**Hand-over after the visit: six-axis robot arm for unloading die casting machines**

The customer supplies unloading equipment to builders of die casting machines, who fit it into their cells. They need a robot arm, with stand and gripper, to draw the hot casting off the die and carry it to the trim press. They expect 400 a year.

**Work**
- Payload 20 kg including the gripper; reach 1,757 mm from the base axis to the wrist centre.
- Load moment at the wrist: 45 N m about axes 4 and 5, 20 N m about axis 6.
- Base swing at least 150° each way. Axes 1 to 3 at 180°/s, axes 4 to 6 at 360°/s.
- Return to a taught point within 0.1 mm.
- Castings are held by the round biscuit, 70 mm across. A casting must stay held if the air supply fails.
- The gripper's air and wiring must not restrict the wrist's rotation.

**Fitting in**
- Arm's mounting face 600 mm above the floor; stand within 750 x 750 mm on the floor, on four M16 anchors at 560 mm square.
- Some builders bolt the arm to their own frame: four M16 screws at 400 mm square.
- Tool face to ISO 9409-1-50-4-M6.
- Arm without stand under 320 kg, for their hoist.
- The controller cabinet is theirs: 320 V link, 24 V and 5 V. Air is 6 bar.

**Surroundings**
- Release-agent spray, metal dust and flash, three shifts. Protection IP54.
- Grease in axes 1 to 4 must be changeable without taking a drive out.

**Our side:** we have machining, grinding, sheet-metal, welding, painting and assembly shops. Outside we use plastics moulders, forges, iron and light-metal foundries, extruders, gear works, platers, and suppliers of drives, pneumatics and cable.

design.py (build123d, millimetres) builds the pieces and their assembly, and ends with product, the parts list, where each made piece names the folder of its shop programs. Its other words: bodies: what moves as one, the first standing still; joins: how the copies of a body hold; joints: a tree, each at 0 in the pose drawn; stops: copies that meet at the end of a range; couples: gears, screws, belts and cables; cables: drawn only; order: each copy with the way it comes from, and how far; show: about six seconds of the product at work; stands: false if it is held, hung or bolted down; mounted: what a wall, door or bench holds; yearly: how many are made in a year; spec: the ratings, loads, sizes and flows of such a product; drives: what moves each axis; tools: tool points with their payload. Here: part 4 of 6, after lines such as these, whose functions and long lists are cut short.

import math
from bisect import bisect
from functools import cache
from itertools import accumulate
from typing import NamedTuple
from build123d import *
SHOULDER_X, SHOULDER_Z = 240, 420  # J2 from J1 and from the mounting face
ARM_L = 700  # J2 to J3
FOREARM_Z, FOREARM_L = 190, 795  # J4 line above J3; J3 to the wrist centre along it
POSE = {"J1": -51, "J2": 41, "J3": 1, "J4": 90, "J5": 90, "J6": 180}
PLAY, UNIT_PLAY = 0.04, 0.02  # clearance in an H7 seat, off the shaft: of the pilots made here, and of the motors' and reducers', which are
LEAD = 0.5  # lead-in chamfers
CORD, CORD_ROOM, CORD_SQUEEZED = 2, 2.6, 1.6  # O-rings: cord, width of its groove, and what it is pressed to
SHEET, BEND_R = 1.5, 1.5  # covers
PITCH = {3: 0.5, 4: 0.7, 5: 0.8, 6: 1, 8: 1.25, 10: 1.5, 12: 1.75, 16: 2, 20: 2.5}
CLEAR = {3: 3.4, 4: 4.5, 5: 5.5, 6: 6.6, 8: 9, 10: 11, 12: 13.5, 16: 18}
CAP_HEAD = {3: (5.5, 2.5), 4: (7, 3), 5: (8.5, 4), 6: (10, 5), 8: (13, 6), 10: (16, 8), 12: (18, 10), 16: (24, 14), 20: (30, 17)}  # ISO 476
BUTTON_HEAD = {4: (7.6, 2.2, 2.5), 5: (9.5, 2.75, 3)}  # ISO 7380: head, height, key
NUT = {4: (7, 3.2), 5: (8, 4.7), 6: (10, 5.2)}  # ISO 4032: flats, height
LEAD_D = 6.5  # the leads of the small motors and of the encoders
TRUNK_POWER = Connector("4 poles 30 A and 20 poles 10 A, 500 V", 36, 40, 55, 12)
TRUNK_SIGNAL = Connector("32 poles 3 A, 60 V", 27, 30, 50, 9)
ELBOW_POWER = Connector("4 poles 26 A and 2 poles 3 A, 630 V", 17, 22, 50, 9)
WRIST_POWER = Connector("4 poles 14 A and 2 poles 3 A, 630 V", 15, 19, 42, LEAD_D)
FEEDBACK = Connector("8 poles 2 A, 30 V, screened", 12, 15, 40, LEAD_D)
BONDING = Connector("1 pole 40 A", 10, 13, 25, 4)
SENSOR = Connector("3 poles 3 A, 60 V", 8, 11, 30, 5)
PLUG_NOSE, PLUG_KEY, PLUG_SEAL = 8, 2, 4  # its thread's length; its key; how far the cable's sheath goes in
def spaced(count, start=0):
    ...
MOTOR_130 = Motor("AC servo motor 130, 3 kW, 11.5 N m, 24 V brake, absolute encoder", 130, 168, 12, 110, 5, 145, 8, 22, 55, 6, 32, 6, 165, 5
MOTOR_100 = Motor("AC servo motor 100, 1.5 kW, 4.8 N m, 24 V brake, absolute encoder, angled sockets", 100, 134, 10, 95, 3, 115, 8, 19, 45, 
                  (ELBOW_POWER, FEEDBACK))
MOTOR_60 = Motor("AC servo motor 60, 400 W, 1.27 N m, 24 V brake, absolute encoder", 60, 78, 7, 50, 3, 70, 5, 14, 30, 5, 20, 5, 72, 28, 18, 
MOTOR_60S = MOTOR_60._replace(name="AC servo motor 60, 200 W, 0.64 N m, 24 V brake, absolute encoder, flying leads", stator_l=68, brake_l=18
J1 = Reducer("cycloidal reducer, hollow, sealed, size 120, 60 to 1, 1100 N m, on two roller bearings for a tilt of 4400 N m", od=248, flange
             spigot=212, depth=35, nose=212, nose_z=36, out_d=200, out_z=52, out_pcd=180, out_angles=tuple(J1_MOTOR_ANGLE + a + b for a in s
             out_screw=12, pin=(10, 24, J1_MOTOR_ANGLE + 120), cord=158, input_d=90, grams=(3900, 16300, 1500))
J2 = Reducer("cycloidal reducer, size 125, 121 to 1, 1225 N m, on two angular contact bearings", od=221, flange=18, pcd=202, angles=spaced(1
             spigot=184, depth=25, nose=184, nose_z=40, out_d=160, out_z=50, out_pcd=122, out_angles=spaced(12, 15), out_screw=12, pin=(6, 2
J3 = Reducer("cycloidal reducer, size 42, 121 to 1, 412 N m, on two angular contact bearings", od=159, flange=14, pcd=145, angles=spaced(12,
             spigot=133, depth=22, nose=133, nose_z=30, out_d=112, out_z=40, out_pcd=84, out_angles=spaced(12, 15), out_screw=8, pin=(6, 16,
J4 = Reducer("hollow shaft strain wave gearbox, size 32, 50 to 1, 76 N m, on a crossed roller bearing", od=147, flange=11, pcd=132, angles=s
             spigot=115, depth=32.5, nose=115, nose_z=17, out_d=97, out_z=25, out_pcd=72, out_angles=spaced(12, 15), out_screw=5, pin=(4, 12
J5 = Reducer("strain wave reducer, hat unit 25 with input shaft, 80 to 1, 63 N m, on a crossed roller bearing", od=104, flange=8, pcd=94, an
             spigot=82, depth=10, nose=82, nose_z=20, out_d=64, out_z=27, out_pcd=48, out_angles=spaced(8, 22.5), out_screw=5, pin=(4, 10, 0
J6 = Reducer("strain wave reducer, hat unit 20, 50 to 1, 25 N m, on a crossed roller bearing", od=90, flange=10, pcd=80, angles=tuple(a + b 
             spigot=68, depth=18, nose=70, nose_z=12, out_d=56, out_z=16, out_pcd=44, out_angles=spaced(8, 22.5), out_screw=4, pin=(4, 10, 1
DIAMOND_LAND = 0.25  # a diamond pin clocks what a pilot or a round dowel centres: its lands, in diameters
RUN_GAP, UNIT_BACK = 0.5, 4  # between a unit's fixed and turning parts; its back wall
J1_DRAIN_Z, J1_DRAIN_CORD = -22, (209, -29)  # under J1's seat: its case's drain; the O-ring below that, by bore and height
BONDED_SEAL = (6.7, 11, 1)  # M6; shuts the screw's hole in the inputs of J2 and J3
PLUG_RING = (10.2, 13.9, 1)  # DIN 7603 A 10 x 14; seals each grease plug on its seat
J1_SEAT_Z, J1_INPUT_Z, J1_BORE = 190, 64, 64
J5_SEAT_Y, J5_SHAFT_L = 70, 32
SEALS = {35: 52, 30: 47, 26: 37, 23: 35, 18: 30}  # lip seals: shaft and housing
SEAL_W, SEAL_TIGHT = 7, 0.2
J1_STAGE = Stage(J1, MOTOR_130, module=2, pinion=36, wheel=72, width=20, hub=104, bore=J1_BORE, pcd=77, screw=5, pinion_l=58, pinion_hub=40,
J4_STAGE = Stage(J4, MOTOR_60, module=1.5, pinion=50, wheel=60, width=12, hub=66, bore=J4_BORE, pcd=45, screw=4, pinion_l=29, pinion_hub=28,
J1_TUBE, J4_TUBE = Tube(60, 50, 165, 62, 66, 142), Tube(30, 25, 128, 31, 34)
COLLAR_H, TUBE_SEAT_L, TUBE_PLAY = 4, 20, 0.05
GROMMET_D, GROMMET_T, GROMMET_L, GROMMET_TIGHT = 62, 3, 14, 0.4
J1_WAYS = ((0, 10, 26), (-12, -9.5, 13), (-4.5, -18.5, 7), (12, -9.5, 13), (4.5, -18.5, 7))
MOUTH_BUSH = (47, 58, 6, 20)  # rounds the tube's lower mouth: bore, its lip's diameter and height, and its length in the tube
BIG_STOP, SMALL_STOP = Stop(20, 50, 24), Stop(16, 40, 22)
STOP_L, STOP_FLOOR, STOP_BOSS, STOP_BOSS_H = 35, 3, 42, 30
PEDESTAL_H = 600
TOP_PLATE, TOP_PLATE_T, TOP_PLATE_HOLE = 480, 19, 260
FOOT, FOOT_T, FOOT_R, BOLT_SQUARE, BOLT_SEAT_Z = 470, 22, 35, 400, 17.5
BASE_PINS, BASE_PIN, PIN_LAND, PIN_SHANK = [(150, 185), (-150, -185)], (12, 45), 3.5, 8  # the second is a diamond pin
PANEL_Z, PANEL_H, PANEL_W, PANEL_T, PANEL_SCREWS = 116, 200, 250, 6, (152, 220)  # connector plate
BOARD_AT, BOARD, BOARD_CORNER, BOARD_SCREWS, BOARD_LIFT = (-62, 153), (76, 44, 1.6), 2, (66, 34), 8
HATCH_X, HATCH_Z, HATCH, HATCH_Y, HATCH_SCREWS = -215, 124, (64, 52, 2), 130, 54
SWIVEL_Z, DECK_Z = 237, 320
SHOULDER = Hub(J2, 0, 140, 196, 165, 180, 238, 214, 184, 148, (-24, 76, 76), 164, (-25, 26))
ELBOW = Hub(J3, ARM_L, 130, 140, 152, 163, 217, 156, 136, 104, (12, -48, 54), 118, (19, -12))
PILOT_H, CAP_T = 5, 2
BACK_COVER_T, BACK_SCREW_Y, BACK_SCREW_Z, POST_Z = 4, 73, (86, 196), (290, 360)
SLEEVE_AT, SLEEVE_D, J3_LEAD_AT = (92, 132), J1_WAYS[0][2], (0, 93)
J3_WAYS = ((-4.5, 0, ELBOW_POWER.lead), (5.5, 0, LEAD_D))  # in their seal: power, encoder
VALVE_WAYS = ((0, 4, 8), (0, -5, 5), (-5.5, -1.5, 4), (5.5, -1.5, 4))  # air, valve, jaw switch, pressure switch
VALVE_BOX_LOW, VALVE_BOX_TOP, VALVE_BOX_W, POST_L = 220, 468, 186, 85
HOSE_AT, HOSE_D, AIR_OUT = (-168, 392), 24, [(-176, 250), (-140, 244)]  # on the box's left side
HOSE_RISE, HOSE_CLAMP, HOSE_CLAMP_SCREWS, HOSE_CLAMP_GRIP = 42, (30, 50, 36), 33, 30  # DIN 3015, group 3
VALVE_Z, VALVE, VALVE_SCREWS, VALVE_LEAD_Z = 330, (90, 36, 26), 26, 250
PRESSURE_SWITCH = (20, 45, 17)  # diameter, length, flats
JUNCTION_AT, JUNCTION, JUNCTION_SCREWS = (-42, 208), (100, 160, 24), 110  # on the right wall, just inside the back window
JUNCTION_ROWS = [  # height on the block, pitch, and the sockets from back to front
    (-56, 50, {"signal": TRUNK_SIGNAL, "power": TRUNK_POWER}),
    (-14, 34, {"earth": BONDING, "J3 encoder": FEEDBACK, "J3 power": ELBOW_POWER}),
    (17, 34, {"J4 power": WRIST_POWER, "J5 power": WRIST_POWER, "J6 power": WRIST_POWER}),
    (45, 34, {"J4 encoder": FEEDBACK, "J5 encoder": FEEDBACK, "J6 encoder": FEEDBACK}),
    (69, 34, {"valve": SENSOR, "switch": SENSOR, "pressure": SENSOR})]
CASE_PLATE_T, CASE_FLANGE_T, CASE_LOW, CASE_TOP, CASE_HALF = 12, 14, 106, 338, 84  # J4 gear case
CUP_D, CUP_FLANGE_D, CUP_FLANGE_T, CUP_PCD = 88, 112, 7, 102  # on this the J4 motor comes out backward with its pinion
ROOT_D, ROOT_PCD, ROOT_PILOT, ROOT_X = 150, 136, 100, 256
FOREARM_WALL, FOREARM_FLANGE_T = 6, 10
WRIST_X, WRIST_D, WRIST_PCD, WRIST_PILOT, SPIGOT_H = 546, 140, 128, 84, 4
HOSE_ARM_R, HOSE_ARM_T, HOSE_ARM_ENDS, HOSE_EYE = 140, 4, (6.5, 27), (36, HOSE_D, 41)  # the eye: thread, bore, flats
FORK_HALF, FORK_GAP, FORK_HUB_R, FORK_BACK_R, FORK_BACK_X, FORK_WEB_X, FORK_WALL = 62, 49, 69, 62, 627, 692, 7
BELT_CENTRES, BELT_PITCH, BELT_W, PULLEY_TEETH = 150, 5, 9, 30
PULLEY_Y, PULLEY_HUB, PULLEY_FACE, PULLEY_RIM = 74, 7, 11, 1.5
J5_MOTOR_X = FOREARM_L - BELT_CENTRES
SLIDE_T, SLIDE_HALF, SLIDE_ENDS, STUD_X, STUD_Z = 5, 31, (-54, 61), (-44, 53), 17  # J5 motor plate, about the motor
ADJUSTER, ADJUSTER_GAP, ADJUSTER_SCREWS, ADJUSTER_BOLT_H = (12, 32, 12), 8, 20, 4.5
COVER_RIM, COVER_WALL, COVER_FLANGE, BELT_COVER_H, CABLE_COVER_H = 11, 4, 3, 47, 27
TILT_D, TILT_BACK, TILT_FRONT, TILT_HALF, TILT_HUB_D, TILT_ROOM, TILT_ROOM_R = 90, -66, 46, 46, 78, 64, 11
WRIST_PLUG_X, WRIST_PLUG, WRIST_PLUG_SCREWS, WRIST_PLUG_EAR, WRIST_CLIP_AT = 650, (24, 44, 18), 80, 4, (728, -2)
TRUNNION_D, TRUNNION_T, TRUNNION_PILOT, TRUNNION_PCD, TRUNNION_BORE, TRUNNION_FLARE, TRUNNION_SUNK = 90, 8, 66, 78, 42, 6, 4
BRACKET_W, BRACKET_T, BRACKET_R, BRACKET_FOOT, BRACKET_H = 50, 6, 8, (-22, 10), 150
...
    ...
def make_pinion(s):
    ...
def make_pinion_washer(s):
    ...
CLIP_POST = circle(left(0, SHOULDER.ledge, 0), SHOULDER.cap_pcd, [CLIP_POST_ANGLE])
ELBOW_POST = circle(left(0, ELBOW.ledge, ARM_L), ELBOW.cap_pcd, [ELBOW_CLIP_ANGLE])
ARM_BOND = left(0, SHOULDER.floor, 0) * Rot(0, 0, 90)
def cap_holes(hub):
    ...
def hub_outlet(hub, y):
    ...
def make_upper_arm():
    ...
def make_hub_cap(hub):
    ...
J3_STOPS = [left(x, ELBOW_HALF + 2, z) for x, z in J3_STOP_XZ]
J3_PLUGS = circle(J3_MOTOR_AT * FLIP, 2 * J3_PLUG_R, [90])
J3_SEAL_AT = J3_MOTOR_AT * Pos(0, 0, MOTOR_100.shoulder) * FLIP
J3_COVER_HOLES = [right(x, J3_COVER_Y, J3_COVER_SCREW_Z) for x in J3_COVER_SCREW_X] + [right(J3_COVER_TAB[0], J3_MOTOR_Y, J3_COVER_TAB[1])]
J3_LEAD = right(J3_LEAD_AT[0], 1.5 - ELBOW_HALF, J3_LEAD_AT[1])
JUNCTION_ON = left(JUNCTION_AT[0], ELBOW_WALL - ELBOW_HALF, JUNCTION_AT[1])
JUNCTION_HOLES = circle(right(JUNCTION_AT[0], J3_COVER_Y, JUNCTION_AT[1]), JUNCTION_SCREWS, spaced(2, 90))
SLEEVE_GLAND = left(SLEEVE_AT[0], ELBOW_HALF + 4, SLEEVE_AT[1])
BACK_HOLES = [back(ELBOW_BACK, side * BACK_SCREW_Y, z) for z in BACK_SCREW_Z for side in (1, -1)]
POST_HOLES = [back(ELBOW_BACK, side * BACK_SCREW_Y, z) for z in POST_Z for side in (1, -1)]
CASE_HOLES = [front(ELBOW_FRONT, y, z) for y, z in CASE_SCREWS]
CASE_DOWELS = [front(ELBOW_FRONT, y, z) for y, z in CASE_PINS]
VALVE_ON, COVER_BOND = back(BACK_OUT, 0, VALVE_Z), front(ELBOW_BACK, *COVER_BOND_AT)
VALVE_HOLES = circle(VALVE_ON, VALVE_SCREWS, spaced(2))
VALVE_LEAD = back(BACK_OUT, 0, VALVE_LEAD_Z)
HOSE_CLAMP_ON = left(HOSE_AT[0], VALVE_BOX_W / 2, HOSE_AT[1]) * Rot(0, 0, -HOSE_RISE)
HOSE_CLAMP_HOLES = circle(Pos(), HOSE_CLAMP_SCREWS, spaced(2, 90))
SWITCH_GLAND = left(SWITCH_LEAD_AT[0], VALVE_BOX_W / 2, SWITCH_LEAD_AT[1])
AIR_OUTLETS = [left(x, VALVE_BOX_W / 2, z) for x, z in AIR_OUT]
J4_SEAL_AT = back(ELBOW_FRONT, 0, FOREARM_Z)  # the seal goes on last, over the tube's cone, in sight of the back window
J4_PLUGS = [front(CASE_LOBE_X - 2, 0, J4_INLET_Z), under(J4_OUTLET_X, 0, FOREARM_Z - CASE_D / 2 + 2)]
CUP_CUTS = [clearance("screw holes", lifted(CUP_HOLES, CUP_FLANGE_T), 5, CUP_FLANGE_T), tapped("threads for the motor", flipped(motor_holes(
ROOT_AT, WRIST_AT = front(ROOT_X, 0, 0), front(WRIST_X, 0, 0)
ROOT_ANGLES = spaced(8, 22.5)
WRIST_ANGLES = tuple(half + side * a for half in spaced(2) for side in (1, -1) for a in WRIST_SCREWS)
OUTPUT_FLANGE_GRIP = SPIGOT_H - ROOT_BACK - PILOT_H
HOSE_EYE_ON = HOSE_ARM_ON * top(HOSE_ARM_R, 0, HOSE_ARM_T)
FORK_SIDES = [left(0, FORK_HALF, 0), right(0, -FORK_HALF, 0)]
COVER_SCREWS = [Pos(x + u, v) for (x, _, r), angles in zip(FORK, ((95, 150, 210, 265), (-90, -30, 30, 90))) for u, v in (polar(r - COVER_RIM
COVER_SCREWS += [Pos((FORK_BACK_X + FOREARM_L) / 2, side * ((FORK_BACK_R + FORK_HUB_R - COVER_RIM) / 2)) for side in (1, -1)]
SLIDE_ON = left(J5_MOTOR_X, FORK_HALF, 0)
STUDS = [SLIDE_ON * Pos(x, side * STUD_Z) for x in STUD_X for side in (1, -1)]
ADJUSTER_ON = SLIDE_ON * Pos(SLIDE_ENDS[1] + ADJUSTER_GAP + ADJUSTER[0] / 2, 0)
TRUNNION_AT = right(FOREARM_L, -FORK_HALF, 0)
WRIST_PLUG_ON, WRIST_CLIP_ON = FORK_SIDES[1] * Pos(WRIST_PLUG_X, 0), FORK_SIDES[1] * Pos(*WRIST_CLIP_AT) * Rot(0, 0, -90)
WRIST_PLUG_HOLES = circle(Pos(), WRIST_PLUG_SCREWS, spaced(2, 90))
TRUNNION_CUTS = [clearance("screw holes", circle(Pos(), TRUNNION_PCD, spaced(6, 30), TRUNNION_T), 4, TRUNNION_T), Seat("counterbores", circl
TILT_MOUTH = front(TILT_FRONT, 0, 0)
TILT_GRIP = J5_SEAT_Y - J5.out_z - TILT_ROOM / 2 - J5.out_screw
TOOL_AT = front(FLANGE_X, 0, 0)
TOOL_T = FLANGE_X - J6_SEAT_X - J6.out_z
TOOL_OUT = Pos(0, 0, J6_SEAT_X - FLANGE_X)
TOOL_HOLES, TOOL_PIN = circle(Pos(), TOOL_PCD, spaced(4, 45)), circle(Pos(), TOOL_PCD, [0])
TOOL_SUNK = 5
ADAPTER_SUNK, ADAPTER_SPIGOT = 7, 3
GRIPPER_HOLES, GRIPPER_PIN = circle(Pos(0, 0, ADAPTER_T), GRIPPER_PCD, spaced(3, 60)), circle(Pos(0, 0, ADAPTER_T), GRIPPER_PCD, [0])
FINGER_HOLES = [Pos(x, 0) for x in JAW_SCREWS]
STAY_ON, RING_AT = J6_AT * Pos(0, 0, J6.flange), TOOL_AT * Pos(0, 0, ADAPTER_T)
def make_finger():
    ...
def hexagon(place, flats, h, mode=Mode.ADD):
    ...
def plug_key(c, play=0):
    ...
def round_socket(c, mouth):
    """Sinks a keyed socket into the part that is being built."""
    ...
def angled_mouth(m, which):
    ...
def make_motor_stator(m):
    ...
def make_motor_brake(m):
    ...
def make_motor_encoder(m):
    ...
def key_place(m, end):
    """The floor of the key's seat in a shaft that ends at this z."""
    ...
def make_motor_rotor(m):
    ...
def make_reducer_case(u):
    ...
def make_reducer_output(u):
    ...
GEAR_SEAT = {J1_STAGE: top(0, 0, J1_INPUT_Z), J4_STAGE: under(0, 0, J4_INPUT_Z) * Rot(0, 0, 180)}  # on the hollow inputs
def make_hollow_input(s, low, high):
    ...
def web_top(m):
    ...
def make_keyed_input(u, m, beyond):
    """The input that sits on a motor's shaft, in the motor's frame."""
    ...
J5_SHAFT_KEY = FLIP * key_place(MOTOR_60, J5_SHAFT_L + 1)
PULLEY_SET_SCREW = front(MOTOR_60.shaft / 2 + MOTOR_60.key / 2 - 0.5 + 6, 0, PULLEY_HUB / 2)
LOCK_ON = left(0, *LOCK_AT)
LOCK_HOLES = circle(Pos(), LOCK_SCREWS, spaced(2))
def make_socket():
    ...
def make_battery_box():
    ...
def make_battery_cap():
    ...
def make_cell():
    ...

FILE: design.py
JUNCTION_PORTS = {name: (plug, top((k - (len(row) - 1) / 2) * pitch, -high, JUNCTION[2])) for high, pitch, row in JUNCTION_ROWS for k, (name, plug) in enumerate(row.items())}
JUNCTION_THREADS = [tapped("threads", flipped(circle(Pos(), JUNCTION_SCREWS, spaced(2, 90))), 5, 10)]
PORT_D, PORT_DEPTH = 13, 4
WRIST_PORTS = {(end, side): place(end * WRIST_PLUG[0] / 2, side * WRIST_PLUG[1] / 4, WRIST_PLUG[2] / 2) for end, place in ((-1, back), (1, front)) for side in (1, -1)}


def keyed_ports(places):
    for place in places:
        add(place * (rod(FLIP, PORT_D, PORT_DEPTH) + block(-1, 1, 0, PORT_D / 2 + 1, -PORT_DEPTH, 0)), mode=Mode.SUBTRACT)


def make_junction_block():
    with BuildPart() as junction:
        plate(Pos(), *JUNCTION[:2], 4, JUNCTION[2])
        for port in JUNCTION_PORTS.values():
            round_socket(*port)
        machine(*JUNCTION_THREADS)
    return junction.part


def make_round_plug(c):
    nut, shell, nose = c.d / 2, c.d / 2 - 1, RUN_GAP - PLUG_NOSE
    with BuildPart() as plug:  # coupling nut, shell and gland as one
        add(turned(broken([(0, nose), (c.thread / 2, nose), (c.thread / 2, 0), (nut, 0), (nut, c.long / 3), (shell, c.long / 3), (shell, c.long - 2 * PLUG_SEAL), (c.lead / 2 + 1.5, c.long),
                           (c.lead / 2, c.long), (c.lead / 2, c.long - PLUG_SEAL), (0, c.long - PLUG_SEAL)])))
        add(plug_key(c, 0.1), mode=Mode.SUBTRACT)
    return plug.part


def make_wrist_connector():
    with BuildPart() as connector:
        plate(Pos(), *WRIST_PLUG[:2], 2, WRIST_PLUG[2])
        plate(Pos(), WRIST_PLUG[0] / 2, WRIST_PLUG_SCREWS + 10, 4, WRIST_PLUG_EAR)
        keyed_ports(WRIST_PORTS.values())
        machine(clearance("screw holes", lifted(WRIST_PLUG_HOLES, WRIST_PLUG_EAR), 4, WRIST_PLUG_EAR))
    return connector.part


VALVE_INLET, VALVE_OUTLETS = top(0, -12, VALVE[2]), [back(-VALVE[1] / 2, y, 12) for y in (10, 20)]
VALVE_GAUGE = tapped("gauge port of the supply", [front(VALVE[1] / 2, 15, VALVE[2] / 2)], 10, 9, fine=1)


def make_valve():
    long, wide, high = VALVE
    with BuildPart() as valve:
        plate(Pos(), wide, long / 2 + 10, 2, high)
        plate(Pos(0, -long / 2), wide - 12, long / 2 - 10, 3, high + 6)  # the coil
        machine(clearance("screw holes", circle(top(0, 0, high), VALVE_SCREWS, spaced(2)), 4, high), Seat("inlet", [VALVE_INLET], 8, 8), Seat("outlets", VALVE_OUTLETS, 6, 6), VALVE_GAUGE)
    return valve.part


FITTING_THREAD = 8


def make_pressure_switch():
    d, long, flats = PRESSURE_SWITCH
    with BuildPart() as switch:
        Cylinder(VALVE_GAUGE.d / 2, FITTING_THREAD, align=HIGH)
        hexagon(Pos(), flats, 10)
        add(turned(broken(square(0, d / 2, 10, long), 1)))
        machine(Seat("way for its lead", [top(0, 0, long)], VALVE_WAYS[3][2], PLUG_SEAL))
    return switch.part


def cable_ways(ways):
    """Pierces the part that is being built: one bore, or several (x, y, diameter)."""
    for x, y, d in ways if isinstance(ways, tuple) else [(0, 0, ways)]:
        add(rod(top(x, y, -20), d, 40), mode=Mode.SUBTRACT)


def make_gland(thread, ways, flats):
    with BuildPart() as gland:
        Cylinder(flats / 2 - 1, 18, align=LOW)
        fillet(gland.edges().sort_by(Axis.Z)[-1], flats / 10)
        hexagon(Pos(), flats, 6)
        Cylinder(thread / 2, FITTING_THREAD, align=HIGH)
        cable_ways(ways)
    return gland.part


def make_bush(thread, ways, flats, mouths=0):
    with BuildPart() as bush:
        hexagon(Pos(), flats, 2.5)
        Cylinder(thread / 2, FITTING_THREAD, align=HIGH)
        cable_ways(ways)
        if mouths:
            fillet(bush.edges().filter_by(GeomType.CIRCLE).sort_by(SortBy.RADIUS)[:2], mouths)
    return bush.part


def make_grommet():
    r = (J1_TUBE.bore + GROMMET_TIGHT) / 2
    with BuildPart() as grommet:
        add(turned(broken([(0, -GROMMET_L), (r, -GROMMET_L), (r, 0), (GROMMET_D / 2, 0), (GROMMET_D / 2, GROMMET_T), (0, GROMMET_T)], 1)))
        cable_ways(J1_WAYS)
    return grommet.part


def make_mouth_bush():
    bore, lip, high, long = MOUTH_BUSH
    r = (J1_TUBE.bore + GROMMET_TIGHT) / 2
    with BuildPart() as bush:
        add(turned([(bore / 2, -long), (r - LEAD, -long), (r, 2 - long), (r, 0), (lip / 2, 0), (lip / 2, high), (bore / 2, high)]))
        fillet(bush.edges().filter_by(GeomType.CIRCLE).group_by(Axis.Z)[-1].sort_by(SortBy.RADIUS)[0], high - 1)
    return bush.part


def make_hose_clamp():
    long, wide, high = HOSE_CLAMP
    with BuildPart() as clamp:  # its two halves as one
        plate(Pos(), long, wide, 6, high)
        add(rod(front(-long / 2, 0, high / 2), HOSE_D, long), mode=Mode.SUBTRACT)
        machine(clearance("screw holes", lifted(HOSE_CLAMP_HOLES, high), 6, high), Seat("counterbores", lifted(HOSE_CLAMP_HOLES, high), 11, high - HOSE_CLAMP_GRIP))
    return clamp.part


def make_lug(m):
    with BuildPart() as lug:
        with BuildSketch():
            Circle(m)
            Rectangle(16, 7, align=(Align.MAX, Align.CENTER))
            Circle(m / 2 + 0.2, mode=Mode.SUBTRACT)
        extrude(amount=1)
        add(rod(back(-15, 0, 3.6), 7, 11))
        add(rod(back(-15, 0, 3.6), 4.5, 11), mode=Mode.SUBTRACT)
    return lug.part


def clip_ring(d):
    return Pos(CLIP_REACH, 0, d / 2 + CLIP_WALL)


def make_clip(d):
    ring = clip_ring(d) * left(0, -CLIP_W / 2, 0)
    with BuildPart() as clip:  # its band and lining as one
        add([block(-CLIP_W / 2, CLIP_REACH, -CLIP_W / 2, CLIP_W / 2, 0, CLIP_LEGS), rod(ring, d + 2 * CLIP_WALL - 0.2, CLIP_W)])
        add([rod(ring, d, CLIP_W), rod(Pos(), CLEAR[6], CLIP_LEGS)], mode=Mode.SUBTRACT)
    return clip.part


# ======== Standard parts


def make_cap_screw(m, length):
    with BuildPart() as screw:
        Cylinder(CAP_HEAD[m][0] / 2, m, align=LOW)
        chamfer(screw.edges().sort_by(Axis.Z)[-1], m / 10)
        Cylinder(m / 2, length, align=HIGH)
        hexagon(top(0, 0, m), CAP_HEAD[m][1], -m / 2, Mode.SUBTRACT)
    return screw.part


def make_button_screw(m, length):
    d, high, key = BUTTON_HEAD[m]
    with BuildPart() as screw:
        with BuildSketch(Plane.XZ):
            with BuildLine():
                Polyline((0.7 * key, high), (0, high), (0, -length), (m / 2, -length), (m / 2, 0), (d / 2, 0), (d / 2, 0.4))
                RadiusArc((d / 2, 0.4), (0.7 * key, high), -m)
            make_face()
        revolve(axis=Axis.Z)
        hexagon(top(0, 0, high), key, -0.6 * high, Mode.SUBTRACT)
    return screw.part


def make_hexagon_bolt(m, length, head):
    with BuildPart() as bolt:
        hexagon(Pos(), NUT[m][0], head)
        Cylinder(m / 2, length, align=HIGH)
    return bolt.part


def make_stud(m, length, key=0):
    with BuildPart() as stud:
        Cylinder(m / 2, length, align=HIGH)
        if key:
            hexagon(Pos(), key, -length / 2, Mode.SUBTRACT)
    return stud.part


def make_nut(m, flats, high):
    with BuildPart() as nut:
        hexagon(Pos(), flats, high)
        Hole(m / 2)
    return nut.part


def make_washer(bore, d, t):
    with BuildPart() as washer:
        Cylinder(d / 2, t, align=LOW)
        Hole(bore / 2)
    return washer.part


def make_dowel(d, length):
    with BuildPart() as dowel:
        Cylinder(d / 2, length, align=LOW)
        chamfer(dowel.edges().filter_by(GeomType.CIRCLE), d / 10)
    return dowel.part


def make_diamond_pin(d, length, shank, sunk, land):
    """Its shank is pressed in up to its head, which bears on two lands, along y."""
    flank = d / 2 + land / 2 * math.tan(math.radians(60))
    with BuildPart() as pin:
        add(turned([(0, 0), (shank / 2 - LEAD, 0), (shank / 2, LEAD), (shank / 2, sunk), (d / 2, sunk), (d / 2, length - d / 3), (d / 2 - d / 12, length), (0, length)]))
        with BuildSketch(Plane.XY.offset(sunk)):
            Circle(d)
            Polygon((0, -flank), (flank * math.tan(math.radians(30)), 0), (0, flank), (-flank * math.tan(math.radians(30)), 0), align=None, mode=Mode.SUBTRACT)
        extrude(amount=length, mode=Mode.SUBTRACT)
    return pin.part


def make_buffer(stop):
    hole, well = stop.screw / 2 + 0.25, CAP_HEAD[stop.screw][0] / 2 + 0.25
    with BuildPart() as buffer:
        add(turned([(hole, 0), (stop.d / 2, 0), (stop.d / 2, stop.high), (well, stop.high), (well, STOP_FLOOR), (hole, STOP_FLOOR)]))
        fillet(buffer.edges().group_by(Axis.Z)[-1].sort_by(SortBy.RADIUS)[-1], 2)
    return buffer.part


def make_o_ring(d):
    with BuildPart() as ring:
        Torus((d + CORD) / 2, CORD / 2)
    return ring.part


def make_lip_seal(shaft):
    """As sold: larger than its seat, and with a lip that is smaller than its shaft."""
    r, room = shaft / 2, (SEALS[shaft] + SEAL_TIGHT - shaft) / 2
    case = [(0.93, 0), (1, 0.1), (1, 0.9), (0.93, 1), (0.76, 1), (0.72, 0.95), (0.72, 0.28)]
    lip = [(0.3, 0.28), (0.25, 0.42), (0.36, 0.6), (0.36, 0.88), (0.23, 0.95), (-0.04, 0.72), (0.2, 0.28), (0.22, 0)]
    with BuildPart() as seal:
        add(turned([(r + a * room, b * SEAL_W) for a, b in case] + [(r + a * SEAL_W, b * SEAL_W) for a, b in lip]))
    return seal.part


def make_key(size, length):
    with BuildPart() as key:
        with BuildSketch():
            SlotOverall(length, size)
        extrude(amount=size)
    return key.part


def make_plug():
    with BuildPart() as plug:  # DIN 908 M10x1
        add(turned([(0, -8), (4.3, -8), (5, -7.3), (5, -1.5), (4.2, -1.5), (4.2, 0), (7, 0), (7, 2.5), (6.5, 3), (0, 3)]))
        hexagon(top(0, 0, 3), 5, -5, Mode.SUBTRACT)
    return plug.part


def make_standoff(m, flats, length, stud):
    with BuildPart() as standoff:
        hexagon(Pos(), flats, length)
        Cylinder(m / 2, stud, align=HIGH)
        add(rod(under(0, 0, length), m, 2 * m), mode=Mode.SUBTRACT)
    return standoff.part



BASE = Pos(0, 0, PEDESTAL_H) * Rot(0, 0, 180)
SWIVEL = BASE * Rot(0, 0, POSE["J1"])
ARM = SWIVEL * Pos(SHOULDER_X, 0, SHOULDER_Z) * Rot(0, POSE["J2"], 0)
HOUSING = ARM * Pos(0, 0, ARM_L) * Rot(0, POSE["J3"], 0)
FOREARM = HOUSING * Pos(0, 0, FOREARM_Z) * Rot(POSE["J4"], 0, 0)
WRIST = FOREARM * Pos(FOREARM_L, 0, 0) * Rot(0, POSE["J5"], 0)
TOOL = WRIST * Rot(POSE["J6"], 0, 0) * TOOL_AT
GRIPPER = TOOL * Pos(0, 0, ADAPTER_T)
JAWS = [GRIPPER * Rot(0, 0, a) * Pos(JAW_R, 0, GRIPPER_L - JAW_SUNK) for a in spaced(3)]

# The motors' shafts and the geared inputs, turned so that their teeth mesh
J1_ROTOR = SWIVEL * J1_MOTOR_AT * Rot(0, 0, 180 / J1_STAGE.pinion)
J2_ROTOR, J3_ROTOR, J6_ROTOR = SWIVEL * J2_MOTOR_AT, HOUSING * J3_MOTOR_AT, WRIST * J6_MOTOR_AT
J4_ROTOR = HOUSING * J4_MOTOR_AT * Rot(0, 0, 180 / J4_STAGE.pinion)
PULLEY_TURN = 90 + 180 / PULLEY_TEETH
J5_ROTOR = FOREARM * SLIDE_ON * Rot(0, 0, -PULLEY_TURN)
J1_INPUT, J4_INPUT, J5_INPUT = SWIVEL * J1_AT, HOUSING * J4_AT, FOREARM * J5_AT * Rot(0, 0, PULLEY_TURN)
J1_WHEEL, J4_WHEEL = J1_INPUT * GEAR_SEAT[J1_STAGE], J4_INPUT * GEAR_SEAT[J4_STAGE]
PULLEYS = [J5_ROTOR * Pos(0, 0, PULLEY_Y - FORK_HALF), J5_INPUT * Pos(0, 0, J5_SEAT_Y - PULLEY_Y - PULLEY_FACE - 2 * (PULLEY_HUB + PULLEY_RIM))]  # the second with its hub outward
BELT_AT = FOREARM * left(J5_MOTOR_X, PULLEY_Y + PULLEY_HUB + PULLEY_RIM + PULLEY_FACE / 2, 0)
BEARING_AT = WRIST * left(0, -TILT_HALF, 0)


def washer_seat(s):
    return Pos(0, 0, s.motor.shoulder + s.pinion_l - s.washer[2])


# ======== The small parts, by their job


class Small(NamedTuple):
    """Standard parts of one kind: what is bought, its shape, its body, its places, and the travel that frees it."""
    bought: dict
    make: object
    sizes: tuple
    body: str
    places: list
    travel: float


def thread(male, d, start, end, pitch=0):
    return {"male": male, "d": d, "pitch": pitch or PITCH[d], "from": [0, 0, start], "to": [0, 0, end]}


def threads(features):
    return [{"male": False, "d": f.d, "pitch": f.pitch, "from": list(p.position), "to": list((p * Pos(0, 0, -f.depth)).position)} for f in features for p in f.places]


def screws(body, m, length, places):
    # Those of joints, drives and stops are of class 12.9, and go in with threadlocker, which is not drawn
    return Small({"bought": f"ISO4762 M{m}x{length}", "finish": "blackened steel"}, make_cap_screw, (m, length), body, places, length + 2)


def buttons(body, m, length, places):
    return Small({"bought": f"ISO7380 M{m}x{length}"}, make_button_screw, (m, length), body, places, length + 2)


def dowels(body, d, length, places, sunk=0):
    return Small({"bought": f"ISO2338 {d}x{length}"}, make_dowel, (d, length), body, lifted(places, -(sunk or length / 2)), length)


def diamond_pin(body, d, length, place, sunk=0):
    """Its shank is pressed in below the place, whose x lies in line with the pilot or the round dowel."""
    sunk = sunk or length / 2
    entry = {"bought": f"diamond dowel pin {d} m6 x {length}, head {d - PLAY:g}, hardened and ground", "material": "steel", "finish": "ground steel"}
    return Small(entry, make_diamond_pin, (d - PLAY, length, d, sunk, DIAMOND_LAND * d), body, lifted([place], -sunk), length)


def washers(body, m, d, t, places):
    return Small({"bought": f"ISO7089 M{m}"}, make_washer, (m + (0.4 if m > 5 else 0.3), d, t), body, places, 15)


def spring_washers(m, d, t, places, grams, body="base"):
    return Small({"bought": f"spring washer M{m}, pressed flat", "material": "spring steel", "finish": "blackened steel", "grams": grams}, make_washer, (m + 0.2, d, t), body, places, 10)


def o_ring(body, d, mouth, depth=CORD_ROOM):
    return Small({"bought": f"ORING {d}x{CORD}"}, make_o_ring, (d,), body, [mouth * Pos(0, 0, -depth / 2)], 20)


def lip_seal(body, shaft, place, travel):
    return Small({"bought": f"rotary shaft seal {shaft} x {SEALS[shaft]} x {SEAL_W}, type A, FKM", "material": "rubber FKM", "finish": "black rubber", "grams": shaft // 2}, make_lip_seal, (shaft,), body, [place], travel)


def key(body, m, place):
    return Small({"bought": f"parallel key DIN 6885 A {m.key} x {m.key} x {m.key_l}", "material": "steel C45", "finish": "steel"}, make_key, (m.key, m.key_l), body, [place], 6)


def plug_parts(name, body, places):
    """A grease plug on its sealing ring."""
    ring = {"bought": "sealing ring DIN 7603 A 10 x 14 x 1, soft copper", "material": "copper", "finish": "copper"}
    plug = {"bought": "screw plug DIN 908 M10x1", "material": "steel", "finish": "zinc steel", "grams": 7, "threads": [thread(True, 10, -1.5, -8, 1)]}
    return {f"{name} ring": Small(ring, make_washer, PLUG_RING, body, places, 10), name: Small(plug, make_plug, (), body, lifted(places, PLUG_RING[2]), 10)}


def glands(body, name, m, bore, flats, places, finish="black plastic"):
    return Small({"bought": f"{name} M{m}x1.5", "material": "PA6", "finish": finish, "threads": [thread(True, m, 0, -FITTING_THREAD, 1.5)]}, make_gland, (m, bore, flats), body, places, FITTING_THREAD + 2)


def round_plugs(c):
    """All of this kind, on the junction block and on the J3 motor."""
    places = [JUNCTION_ON * mouth for plug, mouth in JUNCTION_PORTS.values() if plug is c] + [J3_MOTOR_AT * angled_mouth(MOTOR_100, k) for k, plug in enumerate(MOTOR_100.angled) if plug is c]
    entry = {"bought": f"keyed round plug M{c.thread} with crimp contacts, {c.rating}", "material": "PA6", "finish": "black plastic", "threads": [thread(True, c.thread, 0, RUN_GAP - PLUG_NOSE, 1)]}
    return Small(entry, make_round_plug, (c,), "elbow", on(HOUSING, places), PLUG_NOSE + 2)


def lugs(body, m, places):
    return Small({"bought": f"ring terminal M{m}, 6 mm2", "material": "copper", "finish": "tin"}, make_lug, (m,), body, places, 10)


def bond_parts(name, body, place, length):
    """An earth lug on bare metal, under a screw that holds nothing else."""
    return {f"{name} earth lug": lugs(body, 6, [place]), f"{name} earth washer": spring_washers(6, 11.8, 1.6, lifted([place], 1), 1, body), f"{name} earth screw": screws(body, 6, length, lifted([place], 2.6))}


def stop_parts(name, body, stop, places):
    entry = {"bought": f"stop buffer {stop.d} x {stop.high} for M{stop.screw}, polyurethane 92 A bonded to a steel washer", "material": "TPU", "finish": "black rubber", "grams": round(stop.d ** 2 / 35)}
    return {f"{name} stop buffer": Small(entry, make_buffer, (stop,), body, places, 10), f"{name} stop screw": screws(body, stop.screw, STOP_L, lifted(places, STOP_FLOOR))}


def motor_seal(body, m, at):
    """In the flange of a motor that stands open to grease."""
    return lip_seal(body, m.collar, at * Pos(0, 0, m.pilot_h - SEAL_W), m.shaft_l + SEAL_W)


def input_seals(name, m, holder, at, rotor):
    """J2 and J3: a seal under the axial screw keeps the grease out of the keyway, and the motor has a lip seal of its own behind the input's."""
    entry = {"bought": "bonded seal M6, 6.7 x 11 x 1, nitrile, 400 bar", "material": "steel", "finish": "zinc steel"}  # ring and lip as one
    return {f"{name} shaft screw seal": Small(entry, make_washer, BONDED_SEAL, f"{name} rotor", [rotor * Pos(0, 0, web_top(m))], 50), f"{name} motor seal": motor_seal(holder, m, at)}


def clips(body, d, place):
    return Small({"bought": f"cable clip with long legs, rubber-lined steel, {d:g} across, {CLIP_W} wide, M6", "material": "steel", "finish": "black rubber", "grams": d - 7}, make_clip, (d,), body, [place], 10)


def clip_parts(name, body, length, more=0):
    """The sleeve's clip on a link, and its screw, which may take this much more under its head."""
    return {f"{name} clip": clips(body, SLEEVE_D, CLIPS[body]), f"{name} clip screw": screws(body, 6, length, lifted([CLIPS[body]], CLIP_LEGS + more))}


def lock_nuts(m, flats, places, body="elbow", wall=SHEET):
    return Small({"bought": f"lock nut M{m}x1.5", "material": "brass", "finish": "nickel", "threads": [thread(False, m, 0, 4, 1.5)]}, make_nut, (m, flats, 4), body, flipped(places, -wall), 10)


def standoffs(body, m, flats, length, stud, places):
    return Small({"bought": f"hexagon standoff M{m} x {length}, male and female", "material": "steel", "finish": "zinc steel", "threads": [thread(True, m, 0, -stud), thread(False, m, length, length - 2 * m)]},
                 make_standoff, (m, flats, length, stud), body, places, stud + 2)


def joint_parts(name, unit, holder, case_at, carried, out_at, lengths, grip):
    """What fastens and seals a reducer between its two links."""
    bolts = flipped(output_holes(unit, out_at, -unit.out_z - unit.depth)) if unit is J1 else output_holes(unit, out_at, grip)
    case = flipped(case_holes(unit, case_at)) if unit is J5 else case_holes(unit, case_at, unit.flange)
    parts = {f"{name} case screw": screws(holder, unit.screw, lengths[0], case), f"{name} output screw": screws(carried, unit.out_screw, lengths[1], bolts),
             f"{name} output dowel": diamond_pin(carried, *unit.pin[:2], output_pin(unit, out_at)[0] * Rot(0, 0, unit.pin[2]) * FLIP)}
    if unit.cord:
        parts |= {f"{name} case O-ring": o_ring(holder, unit.spigot, case_at), f"{name} output O-ring": o_ring(carried, unit.cord, out_at * Pos(0, 0, unit.out_z), CORD_SQUEEZED)}
    return parts


def motor_parts(name, m, holder, at, rotor, length, end=None):
    """What fastens a motor, and what passes its torque on."""
    parts = {f"{name} motor screw": screws(holder, m.screw, length, flipped(motor_holes(m, at, -m.flange))), f"{name} key": key(f"{name} rotor", m, rotor * key_place(m, m.shaft_l))}
    if end:
        parts[f"{name} shaft screw"] = screws(f"{name} rotor", m.end_screw, 20 if m.end_screw == 6 else 16, [rotor * end])
    return parts


ADJUSTER_BOLT = FOREARM * ADJUSTER_ON * front(30 - ADJUSTER_GAP - ADJUSTER[0] / 2, 0, ADJUSTER_BOLT_H)
CLIPS = {"base": BASE * BASE_BRACKET * CLIP_ON, "swivel": SWIVEL * DECK_BRACKET * CLIP_ON * Rot(0, 0, -90), "upper arm": ARM * CLIP_POST[0] * Pos(0, 0, CAP_T + CLIP_POST_H) * Rot(0, 0, CLIP_TURN)}
TILTER_AT = ARM * ELBOW_POST[0] * Pos(0, 0, CAP_T) * Rot(0, 0, 180)
ELBOW_CLIP = TILTER_AT * TILTER_CLIP_ON * Rot(0, 0, 180)
BUNDLE_CLIP = CLIPS["base"] * Pos(0, 0, CLIP_LEGS) * Rot(0, 0, 180)
WRIST_HEADS = flipped(circle(FOREARM * WRIST_AT, WRIST_PCD, WRIST_ANGLES, -FOREARM_FLANGE_T))
PLUGS = {"Harness power plug": TRUNK_POWER, "Harness signal plug": TRUNK_SIGNAL, "Encoder plug": FEEDBACK, "J3 power plug": ELBOW_POWER, "Wrist power plug": WRIST_POWER, "Earth plug": BONDING, "Sensor plug": SENSOR}
J6_PARTS = joint_parts("J6", J6, "wrist", WRIST * J6_AT, "flange", TOOL * TOOL_OUT, (50, 16), TOOL_T - TOOL_SUNK)
J6_HEADS = J6_PARTS["J6 case screw"].places
SMALL = {
    "Base pin": dowels("base", *BASE_PIN, on(BASE, PINS[:1]), TOP_PLATE_T),
    "Base diamond pin": Small({"bought": "diamond locating pin 12 x 45 with a shank of 8, hardened and ground", "material": "steel", "finish": "ground steel"}, make_diamond_pin, (*BASE_PIN, PIN_SHANK, TOP_PLATE_T, PIN_LAND), "base",
                              [BASE * PINS[1] * Pos(0, 0, -TOP_PLATE_T) * Rot(0, 0, math.degrees(math.atan2(*BASE_PINS[0][::-1])))], BASE_PIN[1]),
    "Base washer": spring_washers(16, 27.4, 3.5, on(BASE, lifted(BOLTS, BOLT_SEAT_Z)), 9),
    "Base screw": screws("base", 16, 40, on(BASE, lifted(BOLTS, BOLT_SEAT_Z + 3.5))),
    "Socket screw": screws("base", 4, 10, on(BASE, lifted(SOCKET_HOLES, 4))),
    "Air inlet": glands("base", "bulkhead push-in fitting 8,", 12, 8, 17, [BASE * AIR_INLET]),
    "Earth washer": washers("base", 8, 16, 1.6, [BASE * EARTH, BASE * EARTH * Pos(0, 0, 2.6)]),
    "Earth lug": lugs("base", 8, [BASE * EARTH * Pos(0, 0, 1.6)]),
    "Earth spring washer": spring_washers(8, 14.8, 2, [BASE * EARTH * Pos(0, 0, 4.2)], 2),
    "Earth screw": screws("base", 8, 16, [BASE * EARTH * Pos(0, 0, 6.2)]),
    "Earth lock nut": Small({"bought": "ISO4035 M8"}, make_nut, (8, 13, 4), "base", flipped([BASE * EARTH], -PANEL_T), 8),
    **bond_parts("Plate", "base", BASE * PANEL_BOND, 8),
    **bond_parts("Base", "base", BASE * BASE_BOND, 10),
    "Board spacer": standoffs("base", 3, 5.5, BOARD_LIFT, 6, on(BASE, BOARD_HOLES)),
    "Board screw": screws("base", 3, 6, on(BASE, lifted(BOARD_HOLES, BOARD_LIFT + BOARD[2]))),
    "Base bracket screw": screws("base", 6, 12, on(BASE * BASE_BRACKET, lifted(BRACKET_HOLES, BRACKET_T))),

    "Bundle clip": clips("base", BUNDLE_D, BUNDLE_CLIP),
    **clip_parts("Base", "base", 10, CLIP_LEGS),
    "Connector plate screw": screws("base", 5, 16, on(BASE, lifted(PANEL_HOLES, PANEL_T + SHEET))),
    "Hatch screw": buttons("base", 4, 8, on(BASE, lifted(HATCH_HOLES, HATCH[2]))),
    **stop_parts("J1", "base", BIG_STOP, on(BASE, J1_STOP)),
    **joint_parts("J1", J1, "base", BASE * J1_AT, "swivel", SWIVEL * J1_AT, (35, 110), 0),
    **motor_parts("J1", MOTOR_130, "swivel", SWIVEL * J1_MOTOR_AT, J1_ROTOR, 25, washer_seat(J1_STAGE) * Pos(0, 0, J1_STAGE.washer[1])),
    "J1 gear screw": screws("J1 input", J1_STAGE.screw, 35, on(J1_WHEEL, wheel_holes(J1_STAGE).places)),
    "J1 motor O-ring": o_ring("swivel", MOTOR_130.pilot, SWIVEL * J1_MOTOR_AT * FLIP),
    "J1 motor seal": motor_seal("swivel", MOTOR_130, SWIVEL * J1_MOTOR_AT),
    "J1 tube grommet": Small({"bought": "split multi-hole cable grommet for a bore of 50", "material": "rubber NBR", "finish": "black rubber"}, make_grommet, (), "swivel", [SWIVEL * Pos(0, 0, DECK_Z + COLLAR_H)], 20),
    "J1 tube bush": Small({"bought": "push-in edge guard with a rounded mouth for a bore of 50, polyurethane 95 A", "material": "TPU", "finish": "black rubber"}, make_mouth_bush, (), "swivel",
                          [SWIVEL * under(0, 0, DECK_Z - J1_TUBE.length)], 25),
    "J1 tube O-ring": o_ring("swivel", tube_groove(J1_TUBE)[0], SWIVEL * Pos(0, 0, DECK_Z - J1_TUBE.groove))._replace(travel=-30),
    **plug_parts("J1 vent plug", "swivel", [SWIVEL * J1_PLUGS[0]]),
    **plug_parts("J1 grease inlet", "swivel", [SWIVEL * J1_PLUGS[1]]),
    **plug_parts("J1 grease outlet", "base", on(BASE, J1_OUTLET)),
    "J1 drain O-ring": o_ring("base", J1_DRAIN_CORD[0], BASE * J1_AT * Pos(0, 0, J1_DRAIN_CORD[1]))._replace(travel=-20),
    "Deck bracket screw": screws("swivel", 6, 14, on(SWIVEL * DECK_BRACKET, lifted(BRACKET_HOLES, BRACKET_T))),
    **clip_parts("Deck", "swivel", 8),
    "Hood screw": buttons("swivel", 5, 10, on(SWIVEL, lifted(HOOD_HOLES, SHEET))),
    **joint_parts("J2", J2, "swivel", SWIVEL * J2_AT, "upper arm", ARM * J2_OUT, (35, 40), SHOULDER.floor - SHOULDER.face - PILOT_H),
    **motor_parts("J2", MOTOR_130, "swivel", SWIVEL * J2_MOTOR_AT, J2_ROTOR, 25, Pos(0, 0, web_top(MOTOR_130) + BONDED_SEAL[2])),
    **input_seals("J2", MOTOR_130, "swivel", SWIVEL * J2_MOTOR_AT, J2_ROTOR),
    "J2 lip seal": lip_seal("swivel", J2.input_d, SWIVEL * J2_SEAL_AT * under(0, 0, -0.5), -60),
    **plug_parts("J2 grease plug", "swivel", on(SWIVEL, J2_PLUGS)),
    **plug_parts("J2 grease outlet", "upper arm", [ARM * hub_outlet(SHOULDER, SHOULDER.floor)]),
    **stop_parts("J2", "swivel", BIG_STOP, on(SWIVEL, J2_STOPS)),
    "Clip post": standoffs("upper arm", 6, 10, CLIP_POST_H, 10, on(ARM, lifted(CLIP_POST, CAP_T))),
    **bond_parts("Arm", "upper arm", ARM * ARM_BOND, 10),
    **bond_parts("Cover", "elbow", HOUSING * COVER_BOND, 8),
    **clip_parts("Shoulder", "upper arm", 12),
    "Elbow bracket screw": screws("upper arm", 6, 14, lifted([TILTER_AT], TILTER_T)),
    "Elbow clip": clips("upper arm", SLEEVE_D, ELBOW_CLIP),
    "Elbow clip screw": screws("upper arm", 6, 8, lifted([ELBOW_CLIP], CLIP_LEGS)),
    "Cap screw": buttons("upper arm", 4, 8, on(ARM, lifted(cap_holes(SHOULDER) + cap_holes(ELBOW), CAP_T))),
    **joint_parts("J3", J3, "elbow", HOUSING * J3_AT, "upper arm", ARM * J3_OUT, (30, 30), ELBOW.floor - ELBOW.face - PILOT_H),
    **motor_parts("J3", MOTOR_100, "elbow", HOUSING * J3_MOTOR_AT, J3_ROTOR, 25, Pos(0, 0, web_top(MOTOR_100) + BONDED_SEAL[2])),
    **input_seals("J3", MOTOR_100, "elbow", HOUSING * J3_MOTOR_AT, J3_ROTOR),
    "J3 lip seal": lip_seal("elbow", J3.input_d, HOUSING * J3_SEAL_AT * under(0, 0, -0.5), -20),
    **plug_parts("J3 grease plug", "elbow", on(HOUSING, J3_PLUGS)),
    **plug_parts("J3 grease outlet", "upper arm", [ARM * hub_outlet(ELBOW, ELBOW.floor)]),
    **stop_parts("J3", "elbow", SMALL_STOP, on(HOUSING, J3_STOPS)),
    "J3 cover screw": buttons("elbow", 5, 10, on(HOUSING, lifted(J3_COVER_HOLES, SHEET))),
    "J3 lead bush": glands("elbow", "flat cable gland with a slit two-hole seal, IP65,", 25, J3_WAYS, 27, [HOUSING * J3_LEAD])._replace(make=make_bush),
    "Harness gland": glands("elbow", "cable gland", 36, SLEEVE_D, 41, [HOUSING * SLEEVE_GLAND], "light grey plastic"),
    "Junction washer": Small({"bought": "copper sealing washer 5.2 x 9 x 1", "material": "copper", "finish": "copper"}, make_washer, (5.2, 9, 1), "elbow", on(HOUSING, JUNCTION_HOLES), 10),
    "Junction screw": screws("elbow", 5, 16, on(HOUSING, lifted(JUNCTION_HOLES, 1))),
    **{name: round_plugs(plug) for name, plug in PLUGS.items()},
    "Valve screw": screws("elbow", 4, 30, on(HOUSING, lifted(VALVE_HOLES, VALVE[2]))),
    "Pressure switch": Small({"bought": "pressure switch M10x1 with a lead, IP65, 24 V, opens under 5 bar", "material": "brass", "finish": "nickel", "grams": 45, "threads": [thread(True, 10, 0, -FITTING_THREAD, 1)]},
                             make_pressure_switch, (), "elbow", on(HOUSING * VALVE_ON, VALVE_GAUGE.places), FITTING_THREAD + 2),
    "Valve lead gland": glands("elbow", "cable gland with a four-hole insert,", 20, VALVE_WAYS, 24, [HOUSING * VALVE_LEAD]),
    "Back cover screw": screws("elbow", 5, 12, on(HOUSING, lifted(BACK_HOLES, BACK_COVER_T))),
    "Valve box post": standoffs("elbow", 5, 10, POST_L, 12, on(HOUSING, lifted(POST_HOLES, BACK_COVER_T))),
    "Valve box screw": buttons("elbow", 5, 10, on(HOUSING, lifted(POST_HOLES, BACK_COVER_T + POST_L + SHEET))),
    "Hose clamp": Small({"bought": f"pipe clamp DIN 3015, group 3, {HOSE_D} across", "material": "PA6", "finish": "black plastic", "grams": 25}, make_hose_clamp, (), "elbow", [HOUSING * HOSE_CLAMP_ON], 10),
    "Hose clamp screw": screws("elbow", 6, 40, on(HOUSING * HOSE_CLAMP_ON, lifted(HOSE_CLAMP_HOLES, HOSE_CLAMP_GRIP))),
    "Hose clamp nut": Small({"bought": "ISO4032 M6"}, make_nut, (6, *NUT[6]), "elbow", on(HOUSING * HOSE_CLAMP_ON, flipped(HOSE_CLAMP_HOLES, -SHEET)), 9),
    "Switch lead gland": glands("elbow", "cable gland", 12, VALVE_WAYS[2][2], 15, [HOUSING * SWITCH_GLAND]),
    "Switch gland nut": lock_nuts(12, 17, [HOUSING * SWITCH_GLAND]),
    "Air outlet": glands("elbow", "bulkhead push-in fitting 6,", 12, 6, 15, on(HOUSING, AIR_OUTLETS)),
    "Air outlet nut": lock_nuts(12, 17, on(HOUSING, AIR_OUTLETS)),
    **joint_parts("J4", J4, "elbow", HOUSING * J4_AT, "forearm", FOREARM * J4_OUT, (25, 30), OUTPUT_FLANGE_GRIP),
    **motor_parts("J4", MOTOR_60, "elbow", HOUSING * J4_MOTOR_AT, J4_ROTOR, 14, washer_seat(J4_STAGE) * Pos(0, 0, J4_STAGE.washer[1])),
    "Motor cup O-ring": o_ring("elbow", CUP_D, HOUSING * J4_MOTOR_AT * FLIP),
    "Motor cup screw": screws("elbow", 5, 14, on(HOUSING * J4_MOTOR_AT, CUP_CUTS[0].places)),
    "J4 gear screw": screws("J4 input", J4_STAGE.screw, 25, on(J4_WHEEL, wheel_holes(J4_STAGE).places)),
    "J4 lip seal": lip_seal("elbow", J4_TUBE.d, HOUSING * J4_SEAL_AT * under(0, 0, -0.5), -270),
    "J4 motor seal": motor_seal("elbow", MOTOR_60, HOUSING * J4_MOTOR_AT),
    **plug_parts("J4 grease inlet", "elbow", [HOUSING * J4_PLUGS[0]]),
    **plug_parts("J4 grease outlet", "elbow", [HOUSING * J4_PLUGS[1]]),
    "Gear case dowel": dowels("elbow", 8, 30, on(HOUSING, CASE_DOWELS[:1]), 9),
    "Gear case diamond pin": diamond_pin("elbow", 8, 30, HOUSING * CASE_DOWELS[1] * Rot(0, 0, 90), 9),
    "Gear case screw": screws("elbow", 8, 40, on(HOUSING, lifted(CASE_HOLES, CASE_PLATE_T + CASE_FLANGE_T))),
    "Root dowel": dowels("forearm", 6, 16, circle(FOREARM * ROOT_AT, ROOT_PCD, [0]), 10),
    "Root screw": screws("forearm", 6, 20, circle(FOREARM * ROOT_AT, ROOT_PCD, ROOT_ANGLES, FOREARM_FLANGE_T)),
    "Wrist dowel": dowels("forearm", 5, 16, circle(FOREARM * WRIST_AT, WRIST_PCD, [0]), 6),
    "Wrist screw": screws("forearm", 5, 20, WRIST_HEADS[2:]),
    "Hose arm screw": screws("forearm", 5, 25, lifted(WRIST_HEADS[:2], HOSE_ARM_T)),
    "Hose eye": glands("forearm", "swivel holder for a corrugated hose of 24,", *HOSE_EYE, [FOREARM * HOSE_EYE_ON]),
    "Hose eye nut": lock_nuts(HOSE_EYE[0], HOSE_EYE[2], [FOREARM * HOSE_EYE_ON], "forearm", HOSE_ARM_T),
    **joint_parts("J5", J5, "forearm", FOREARM * J5_AT, "wrist", WRIST * J5_OUT, (16, 16), TILT_GRIP),
    **motor_parts("J5", MOTOR_60, "forearm", FOREARM * J5_MOTOR_AT, J5_ROTOR, 12),
    "J5 input key": key("J5 input", MOTOR_60, J5_INPUT * J5_SHAFT_KEY),
    **{f"{body} set screw": Small({"bought": "ISO4026 M4x6"}, make_stud, (4, 6, 2), body, [pulley * PULLEY_SET_SCREW], 8) for body, pulley in zip(("J5 rotor", "J5 input"), PULLEYS)},
    "Slide stud": Small({"bought": "ROD M5x20"}, make_stud, (5, 20), "forearm", on(FOREARM, lifted(STUDS, 13)), 10),
    "Slide washer": washers("forearm", 5, 10, 1, on(FOREARM, lifted(STUDS, SLIDE_T))),
    "Slide nut": Small({"bought": "ISO4032 M5"}, make_nut, (5, *NUT[5]), "forearm", on(FOREARM, lifted(STUDS, SLIDE_T + 1)), 10),
    "Adjuster screw": screws("forearm", 4, 20, circle(FOREARM * ADJUSTER_ON, ADJUSTER_SCREWS, spaced(2, 90), ADJUSTER[2])),
    "Adjuster bolt": Small({"bought": "ISO4017 M4x30"}, make_hexagon_bolt, (4, 30, 2.8), "forearm", [ADJUSTER_BOLT], 32),
    "Adjuster lock nut": Small({"bought": "ISO4032 M4"}, make_nut, (4, *NUT[4]), "forearm", [ADJUSTER_BOLT * Pos(0, 0, ADJUSTER_GAP + ADJUSTER[0] - 30)], 5),
    "Trunnion screw": screws("forearm", 4, 12, on(FOREARM * TRUNNION_AT, lifted(TRUNNION_CUTS[0].places, -TRUNNION_SUNK))),
    "Wrist connector screw": screws("forearm", 4, 10, on(FOREARM * WRIST_PLUG_ON, lifted(WRIST_PLUG_HOLES, WRIST_PLUG_EAR))),
    "Wrist clip": clips("forearm", 2 * LEAD_D, FOREARM * WRIST_CLIP_ON),
    "Wrist clip screw": screws("forearm", 6, 8, lifted([FOREARM * WRIST_CLIP_ON], CLIP_LEGS)),
    "Side cover screw": screws("forearm", 4, 8, [FOREARM * side * screw for side in FORK_SIDES for screw in lifted(COVER_SCREWS, COVER_FLANGE)])._replace(travel=200),
    **J6_PARTS | {"J6 case screw": J6_PARTS["J6 case screw"]._replace(places=J6_HEADS[2:])},
    "Ring stay screw": screws("wrist", J6.screw, 55, lifted(J6_HEADS[:2], STAY_T)),
    "Check valve screw": screws("wrist", 4, 25, on(WRIST * RING_AT * LOCK_ON, lifted(LOCK_HOLES, LOCK[2]))),
    **motor_parts("J6", MOTOR_60S, "wrist", WRIST * J6_MOTOR_AT, J6_ROTOR, 14, Pos(0, 0, web_top(MOTOR_60S))),
    "J6 drive dowel": dowels("wrist", 4, 12, circle(WRIST * TILT_MOUTH, J6.pcd, [0])),
    "J6 drive diamond pin": diamond_pin("wrist", 4, 12, *circle(WRIST * TILT_MOUTH, J6.pcd, [180])),
    "J6 motor seal": motor_seal("wrist", MOTOR_60S, WRIST * J6_MOTOR_AT),
    "Tool dowel": dowels("flange", 6, 12, on(TOOL, TOOL_PIN)),
    "Adapter screw": screws("flange", 6, 16, on(TOOL, lifted(TOOL_HOLES, ADAPTER_T - ADAPTER_SUNK))),
    "Gripper dowel": diamond_pin("flange", 6, 12, TOOL * GRIPPER_PIN[0]),
    "Gripper screw": screws("flange", 6, 60, on(TOOL, lifted(GRIPPER_HOLES, GRIPPER_GRIP))),
    **{f"Finger {k} sleeve": Small({"bought": "centring sleeve 8 x 5.3 x 5", "material": "steel", "finish": "ground steel"}, make_washer, (5.3, JAW_SLEEVE[0] - UNIT_PLAY, JAW_SLEEVE[1]), f"jaw {k}",
                                   on(jaw, lifted(FINGER_HOLES, JAW[2] - JAW_SLEEVE[1] / 2)), 6) for k, jaw in enumerate(JAWS, 1)},
    **{f"Finger {k} screw": screws(f"jaw {k}", 5, 20, on(jaw, lifted(FINGER_HOLES, JAW[2] + FINGER_FOOT))) for k, jaw in enumerate(JAWS, 1)},
}


@cache
def shape_of(make, sizes):
    return make(*sizes)


def fitted(name):
    small = SMALL[name]
    return [place * shape_of(small.make, small.sizes) for place in small.places]


if __name__ == "__main__":
    shell, bracket, finger = make_pedestal_shell(), make_harness_bracket(), make_finger()
    assembly = Compound(children=[
        BASE * make_pedestal_foot(),  # Pedestal foot-1
        BASE * shell,  # Pedestal shell-1
        BASE * Rot(0, 0, 180) * shell,  # Pedestal shell-2
        BASE * make_pedestal_top(),  # Pedestal top-1
        BASE * make_base(),  # Base-1
        BASE * make_connector_plate(),  # Connector plate-1
        BASE * make_connector_guard(),  # Connector guard-1
        BASE * make_battery_hatch(),  # Battery hatch-1
        BASE * BOARD_ON * Pos(0, 0, BOARD_LIFT) * make_battery_board(),  # Battery board-1
        BASE * HATCH_AT * make_battery_box(),  # Battery box-1
        BASE * SOCKETS[0] * make_socket(),  # Power socket-1
        BASE * SOCKETS[1] * make_socket(),  # Signal socket-1
        BASE * HATCH_AT * FLIP * make_cell(),  # Battery cell-1
        BASE * HATCH_AT * make_battery_cap(),  # Battery cap-1
        *[place * bracket for place in (BASE * BASE_BRACKET, SWIVEL * DECK_BRACKET)],  # Harness bracket
        *fitted("Base pin"),  # Base pin
        *fitted("Base diamond pin"),  # Base diamond pin
        *fitted("Base washer"),  # Base washer
        *fitted("Base screw"),  # Base screw
        *fitted("Socket screw"),  # Socket screw
        *fitted("Air inlet"),  # Air inlet
        *fitted("Earth washer"),  # Earth washer
        *fitted("Earth lug"),  # Earth lug
        *fitted("Earth spring washer"),  # Earth spring washer
        *fitted("Earth screw"),  # Earth screw
        *fitted("Earth lock nut"),  # Earth lock nut
        *fitted("Plate earth lug"),  # Plate earth lug
        *fitted("Plate earth washer"),  # Plate earth washer
        *fitted("Plate earth screw"),  # Plate earth screw
        *fitted("Base earth lug"),  # Base earth lug
        *fitted("Base earth washer"),  # Base earth washer
        *fitted("Base earth screw"),  # Base earth screw
        *fitted("Board spacer"),  # Board spacer
        *fitted("Board screw"),  # Board screw
        *fitted("Base bracket screw"),  # Base bracket screw
        *fitted("Bundle clip"),  # Bundle clip
        *fitted("Base clip"),  # Base clip
        *fitted("Base clip screw"),  # Base clip screw
        *fitted("Connector plate screw"),  # Connector plate screw
        *fitted("Hatch screw"),  # Hatch screw
        *fitted("J1 stop buffer"),  # J1 stop buffer
        *fitted("J1 stop screw"),  # J1 stop screw
        BASE * J1_AT * make_reducer_case(J1),  # J1 reducer case-1
        SWIVEL * J1_AT * make_reducer_output(J1),  # J1 reducer output-1
        J1_INPUT * make_hollow_input(J1_STAGE, RUN_GAP, J1_INPUT_Z),  # J1 reducer input-1
        SWIVEL * J1_MOTOR_AT * make_motor_stator(MOTOR_130),  # J1 motor stator-1
        SWIVEL * J1_MOTOR_AT * make_motor_brake(MOTOR_130),  # J1 motor brake-1
        SWIVEL * J1_MOTOR_AT * make_motor_encoder(MOTOR_130),  # J1 motor encoder-1
        J1_ROTOR * make_motor_rotor(MOTOR_130),  # J1 motor rotor-1
        J1_WHEEL * make_centre_gear(J1_STAGE),  # J1 centre gear-1
        J1_ROTOR * Pos(0, 0, J1_STAGE.motor.shoulder) * make_pinion(J1_STAGE),  # J1 pinion-1
        J1_ROTOR * washer_seat(J1_STAGE) * make_pinion_washer(J1_STAGE),  # J1 pinion washer-1
        SWIVEL * make_swivel_base(),  # Swivel base-1
        SWIVEL * make_motor_hood(),  # Motor hood-1
        SWIVEL * Pos(0, 0, DECK_Z) * make_cable_tube(J1_TUBE),  # J1 cable tube-1
        *fitted("J1 case screw"),  # J1 case screw
        *fitted("J1 output screw"),  # J1 output screw
        *fitted("J1 output dowel"),  # J1 output dowel
        *fitted("J1 case O-ring"),  # J1 case O-ring
        *fitted("J1 output O-ring"),  # J1 output O-ring
        *fitted("J1 motor screw"),  # J1 motor screw
        *fitted("J1 key"),  # J1 key
        *fitted("J1 shaft screw"),  # J1 shaft screw
        *fitted("J1 gear screw"),  # J1 gear screw
        *fitted("J1 motor O-ring"),  # J1 motor O-ring
        *fitted("J1 motor seal"),  # J1 motor seal
        *fitted("J1 tube grommet"),  # J1 tube grommet
        *fitted("J1 tube bush"),  # J1 tube bush
        *fitted("J1 tube O-ring"),  # J1 tube O-ring
        *fitted("J1 grease inlet ring"),  # J1 grease inlet ring
        *fitted("J1 grease inlet"),  # J1 grease inlet
        *fitted("J1 grease outlet ring"),  # J1 grease outlet ring
        *fitted("J1 grease outlet"),  # J1 grease outlet
        *fitted("J1 vent plug ring"),  # J1 vent plug ring
        *fitted("J1 vent plug"),  # J1 vent plug
        *fitted("J1 drain O-ring"),  # J1 drain O-ring
        *fitted("Deck bracket screw"),  # Deck bracket screw
        *fitted("Deck clip"),  # Deck clip
        *fitted("Deck clip screw"),  # Deck clip screw
        *fitted("Hood screw"),  # Hood screw
        SWIVEL * J2_AT * make_reducer_case(J2),  # J2 reducer case-1
        ARM * J2_OUT * make_reducer_output(J2),  # J2 reducer output-1
        J2_ROTOR * make_keyed_input(J2, MOTOR_130, 20),  # J2 reducer input-1
        SWIVEL * J2_MOTOR_AT * make_motor_stator(MOTOR_130),  # J2 motor stator-1
        SWIVEL * J2_MOTOR_AT * make_motor_brake(MOTOR_130),  # J2 motor brake-1
        SWIVEL * J2_MOTOR_AT * make_motor_encoder(MOTOR_130),  # J2 motor encoder-1
        J2_ROTOR * make_motor_rotor(MOTOR_130),  # J2 motor rotor-1
        ARM * make_upper_arm(),  # Upper arm-1
        ARM * make_hub_cap(SHOULDER),  # Shoulder cap-1
        ARM * make_hub_cap(ELBOW),  # Elbow cap-1
        *fitted("J2 case screw"),  # J2 case screw
        *fitted("J2 output screw"),  # J2 output screw
        *fitted("J2 output dowel"),  # J2 output dowel
        *fitted("J2 case O-ring"),  # J2 case O-ring
        *fitted("J2 output O-ring"),  # J2 output O-ring
        *fitted("J2 motor screw"),  # J2 motor screw
        *fitted("J2 key"),  # J2 key
        *fitted("J2 shaft screw"),  # J2 shaft screw
        *fitted("J2 lip seal"),  # J2 lip seal
        *fitted("J2 grease plug ring"),  # J2 grease plug ring
        *fitted("J2 grease plug"),  # J2 grease plug
        *fitted("J2 grease outlet ring"),  # J2 grease outlet ring
        *fitted("J2 grease outlet"),  # J2 grease outlet
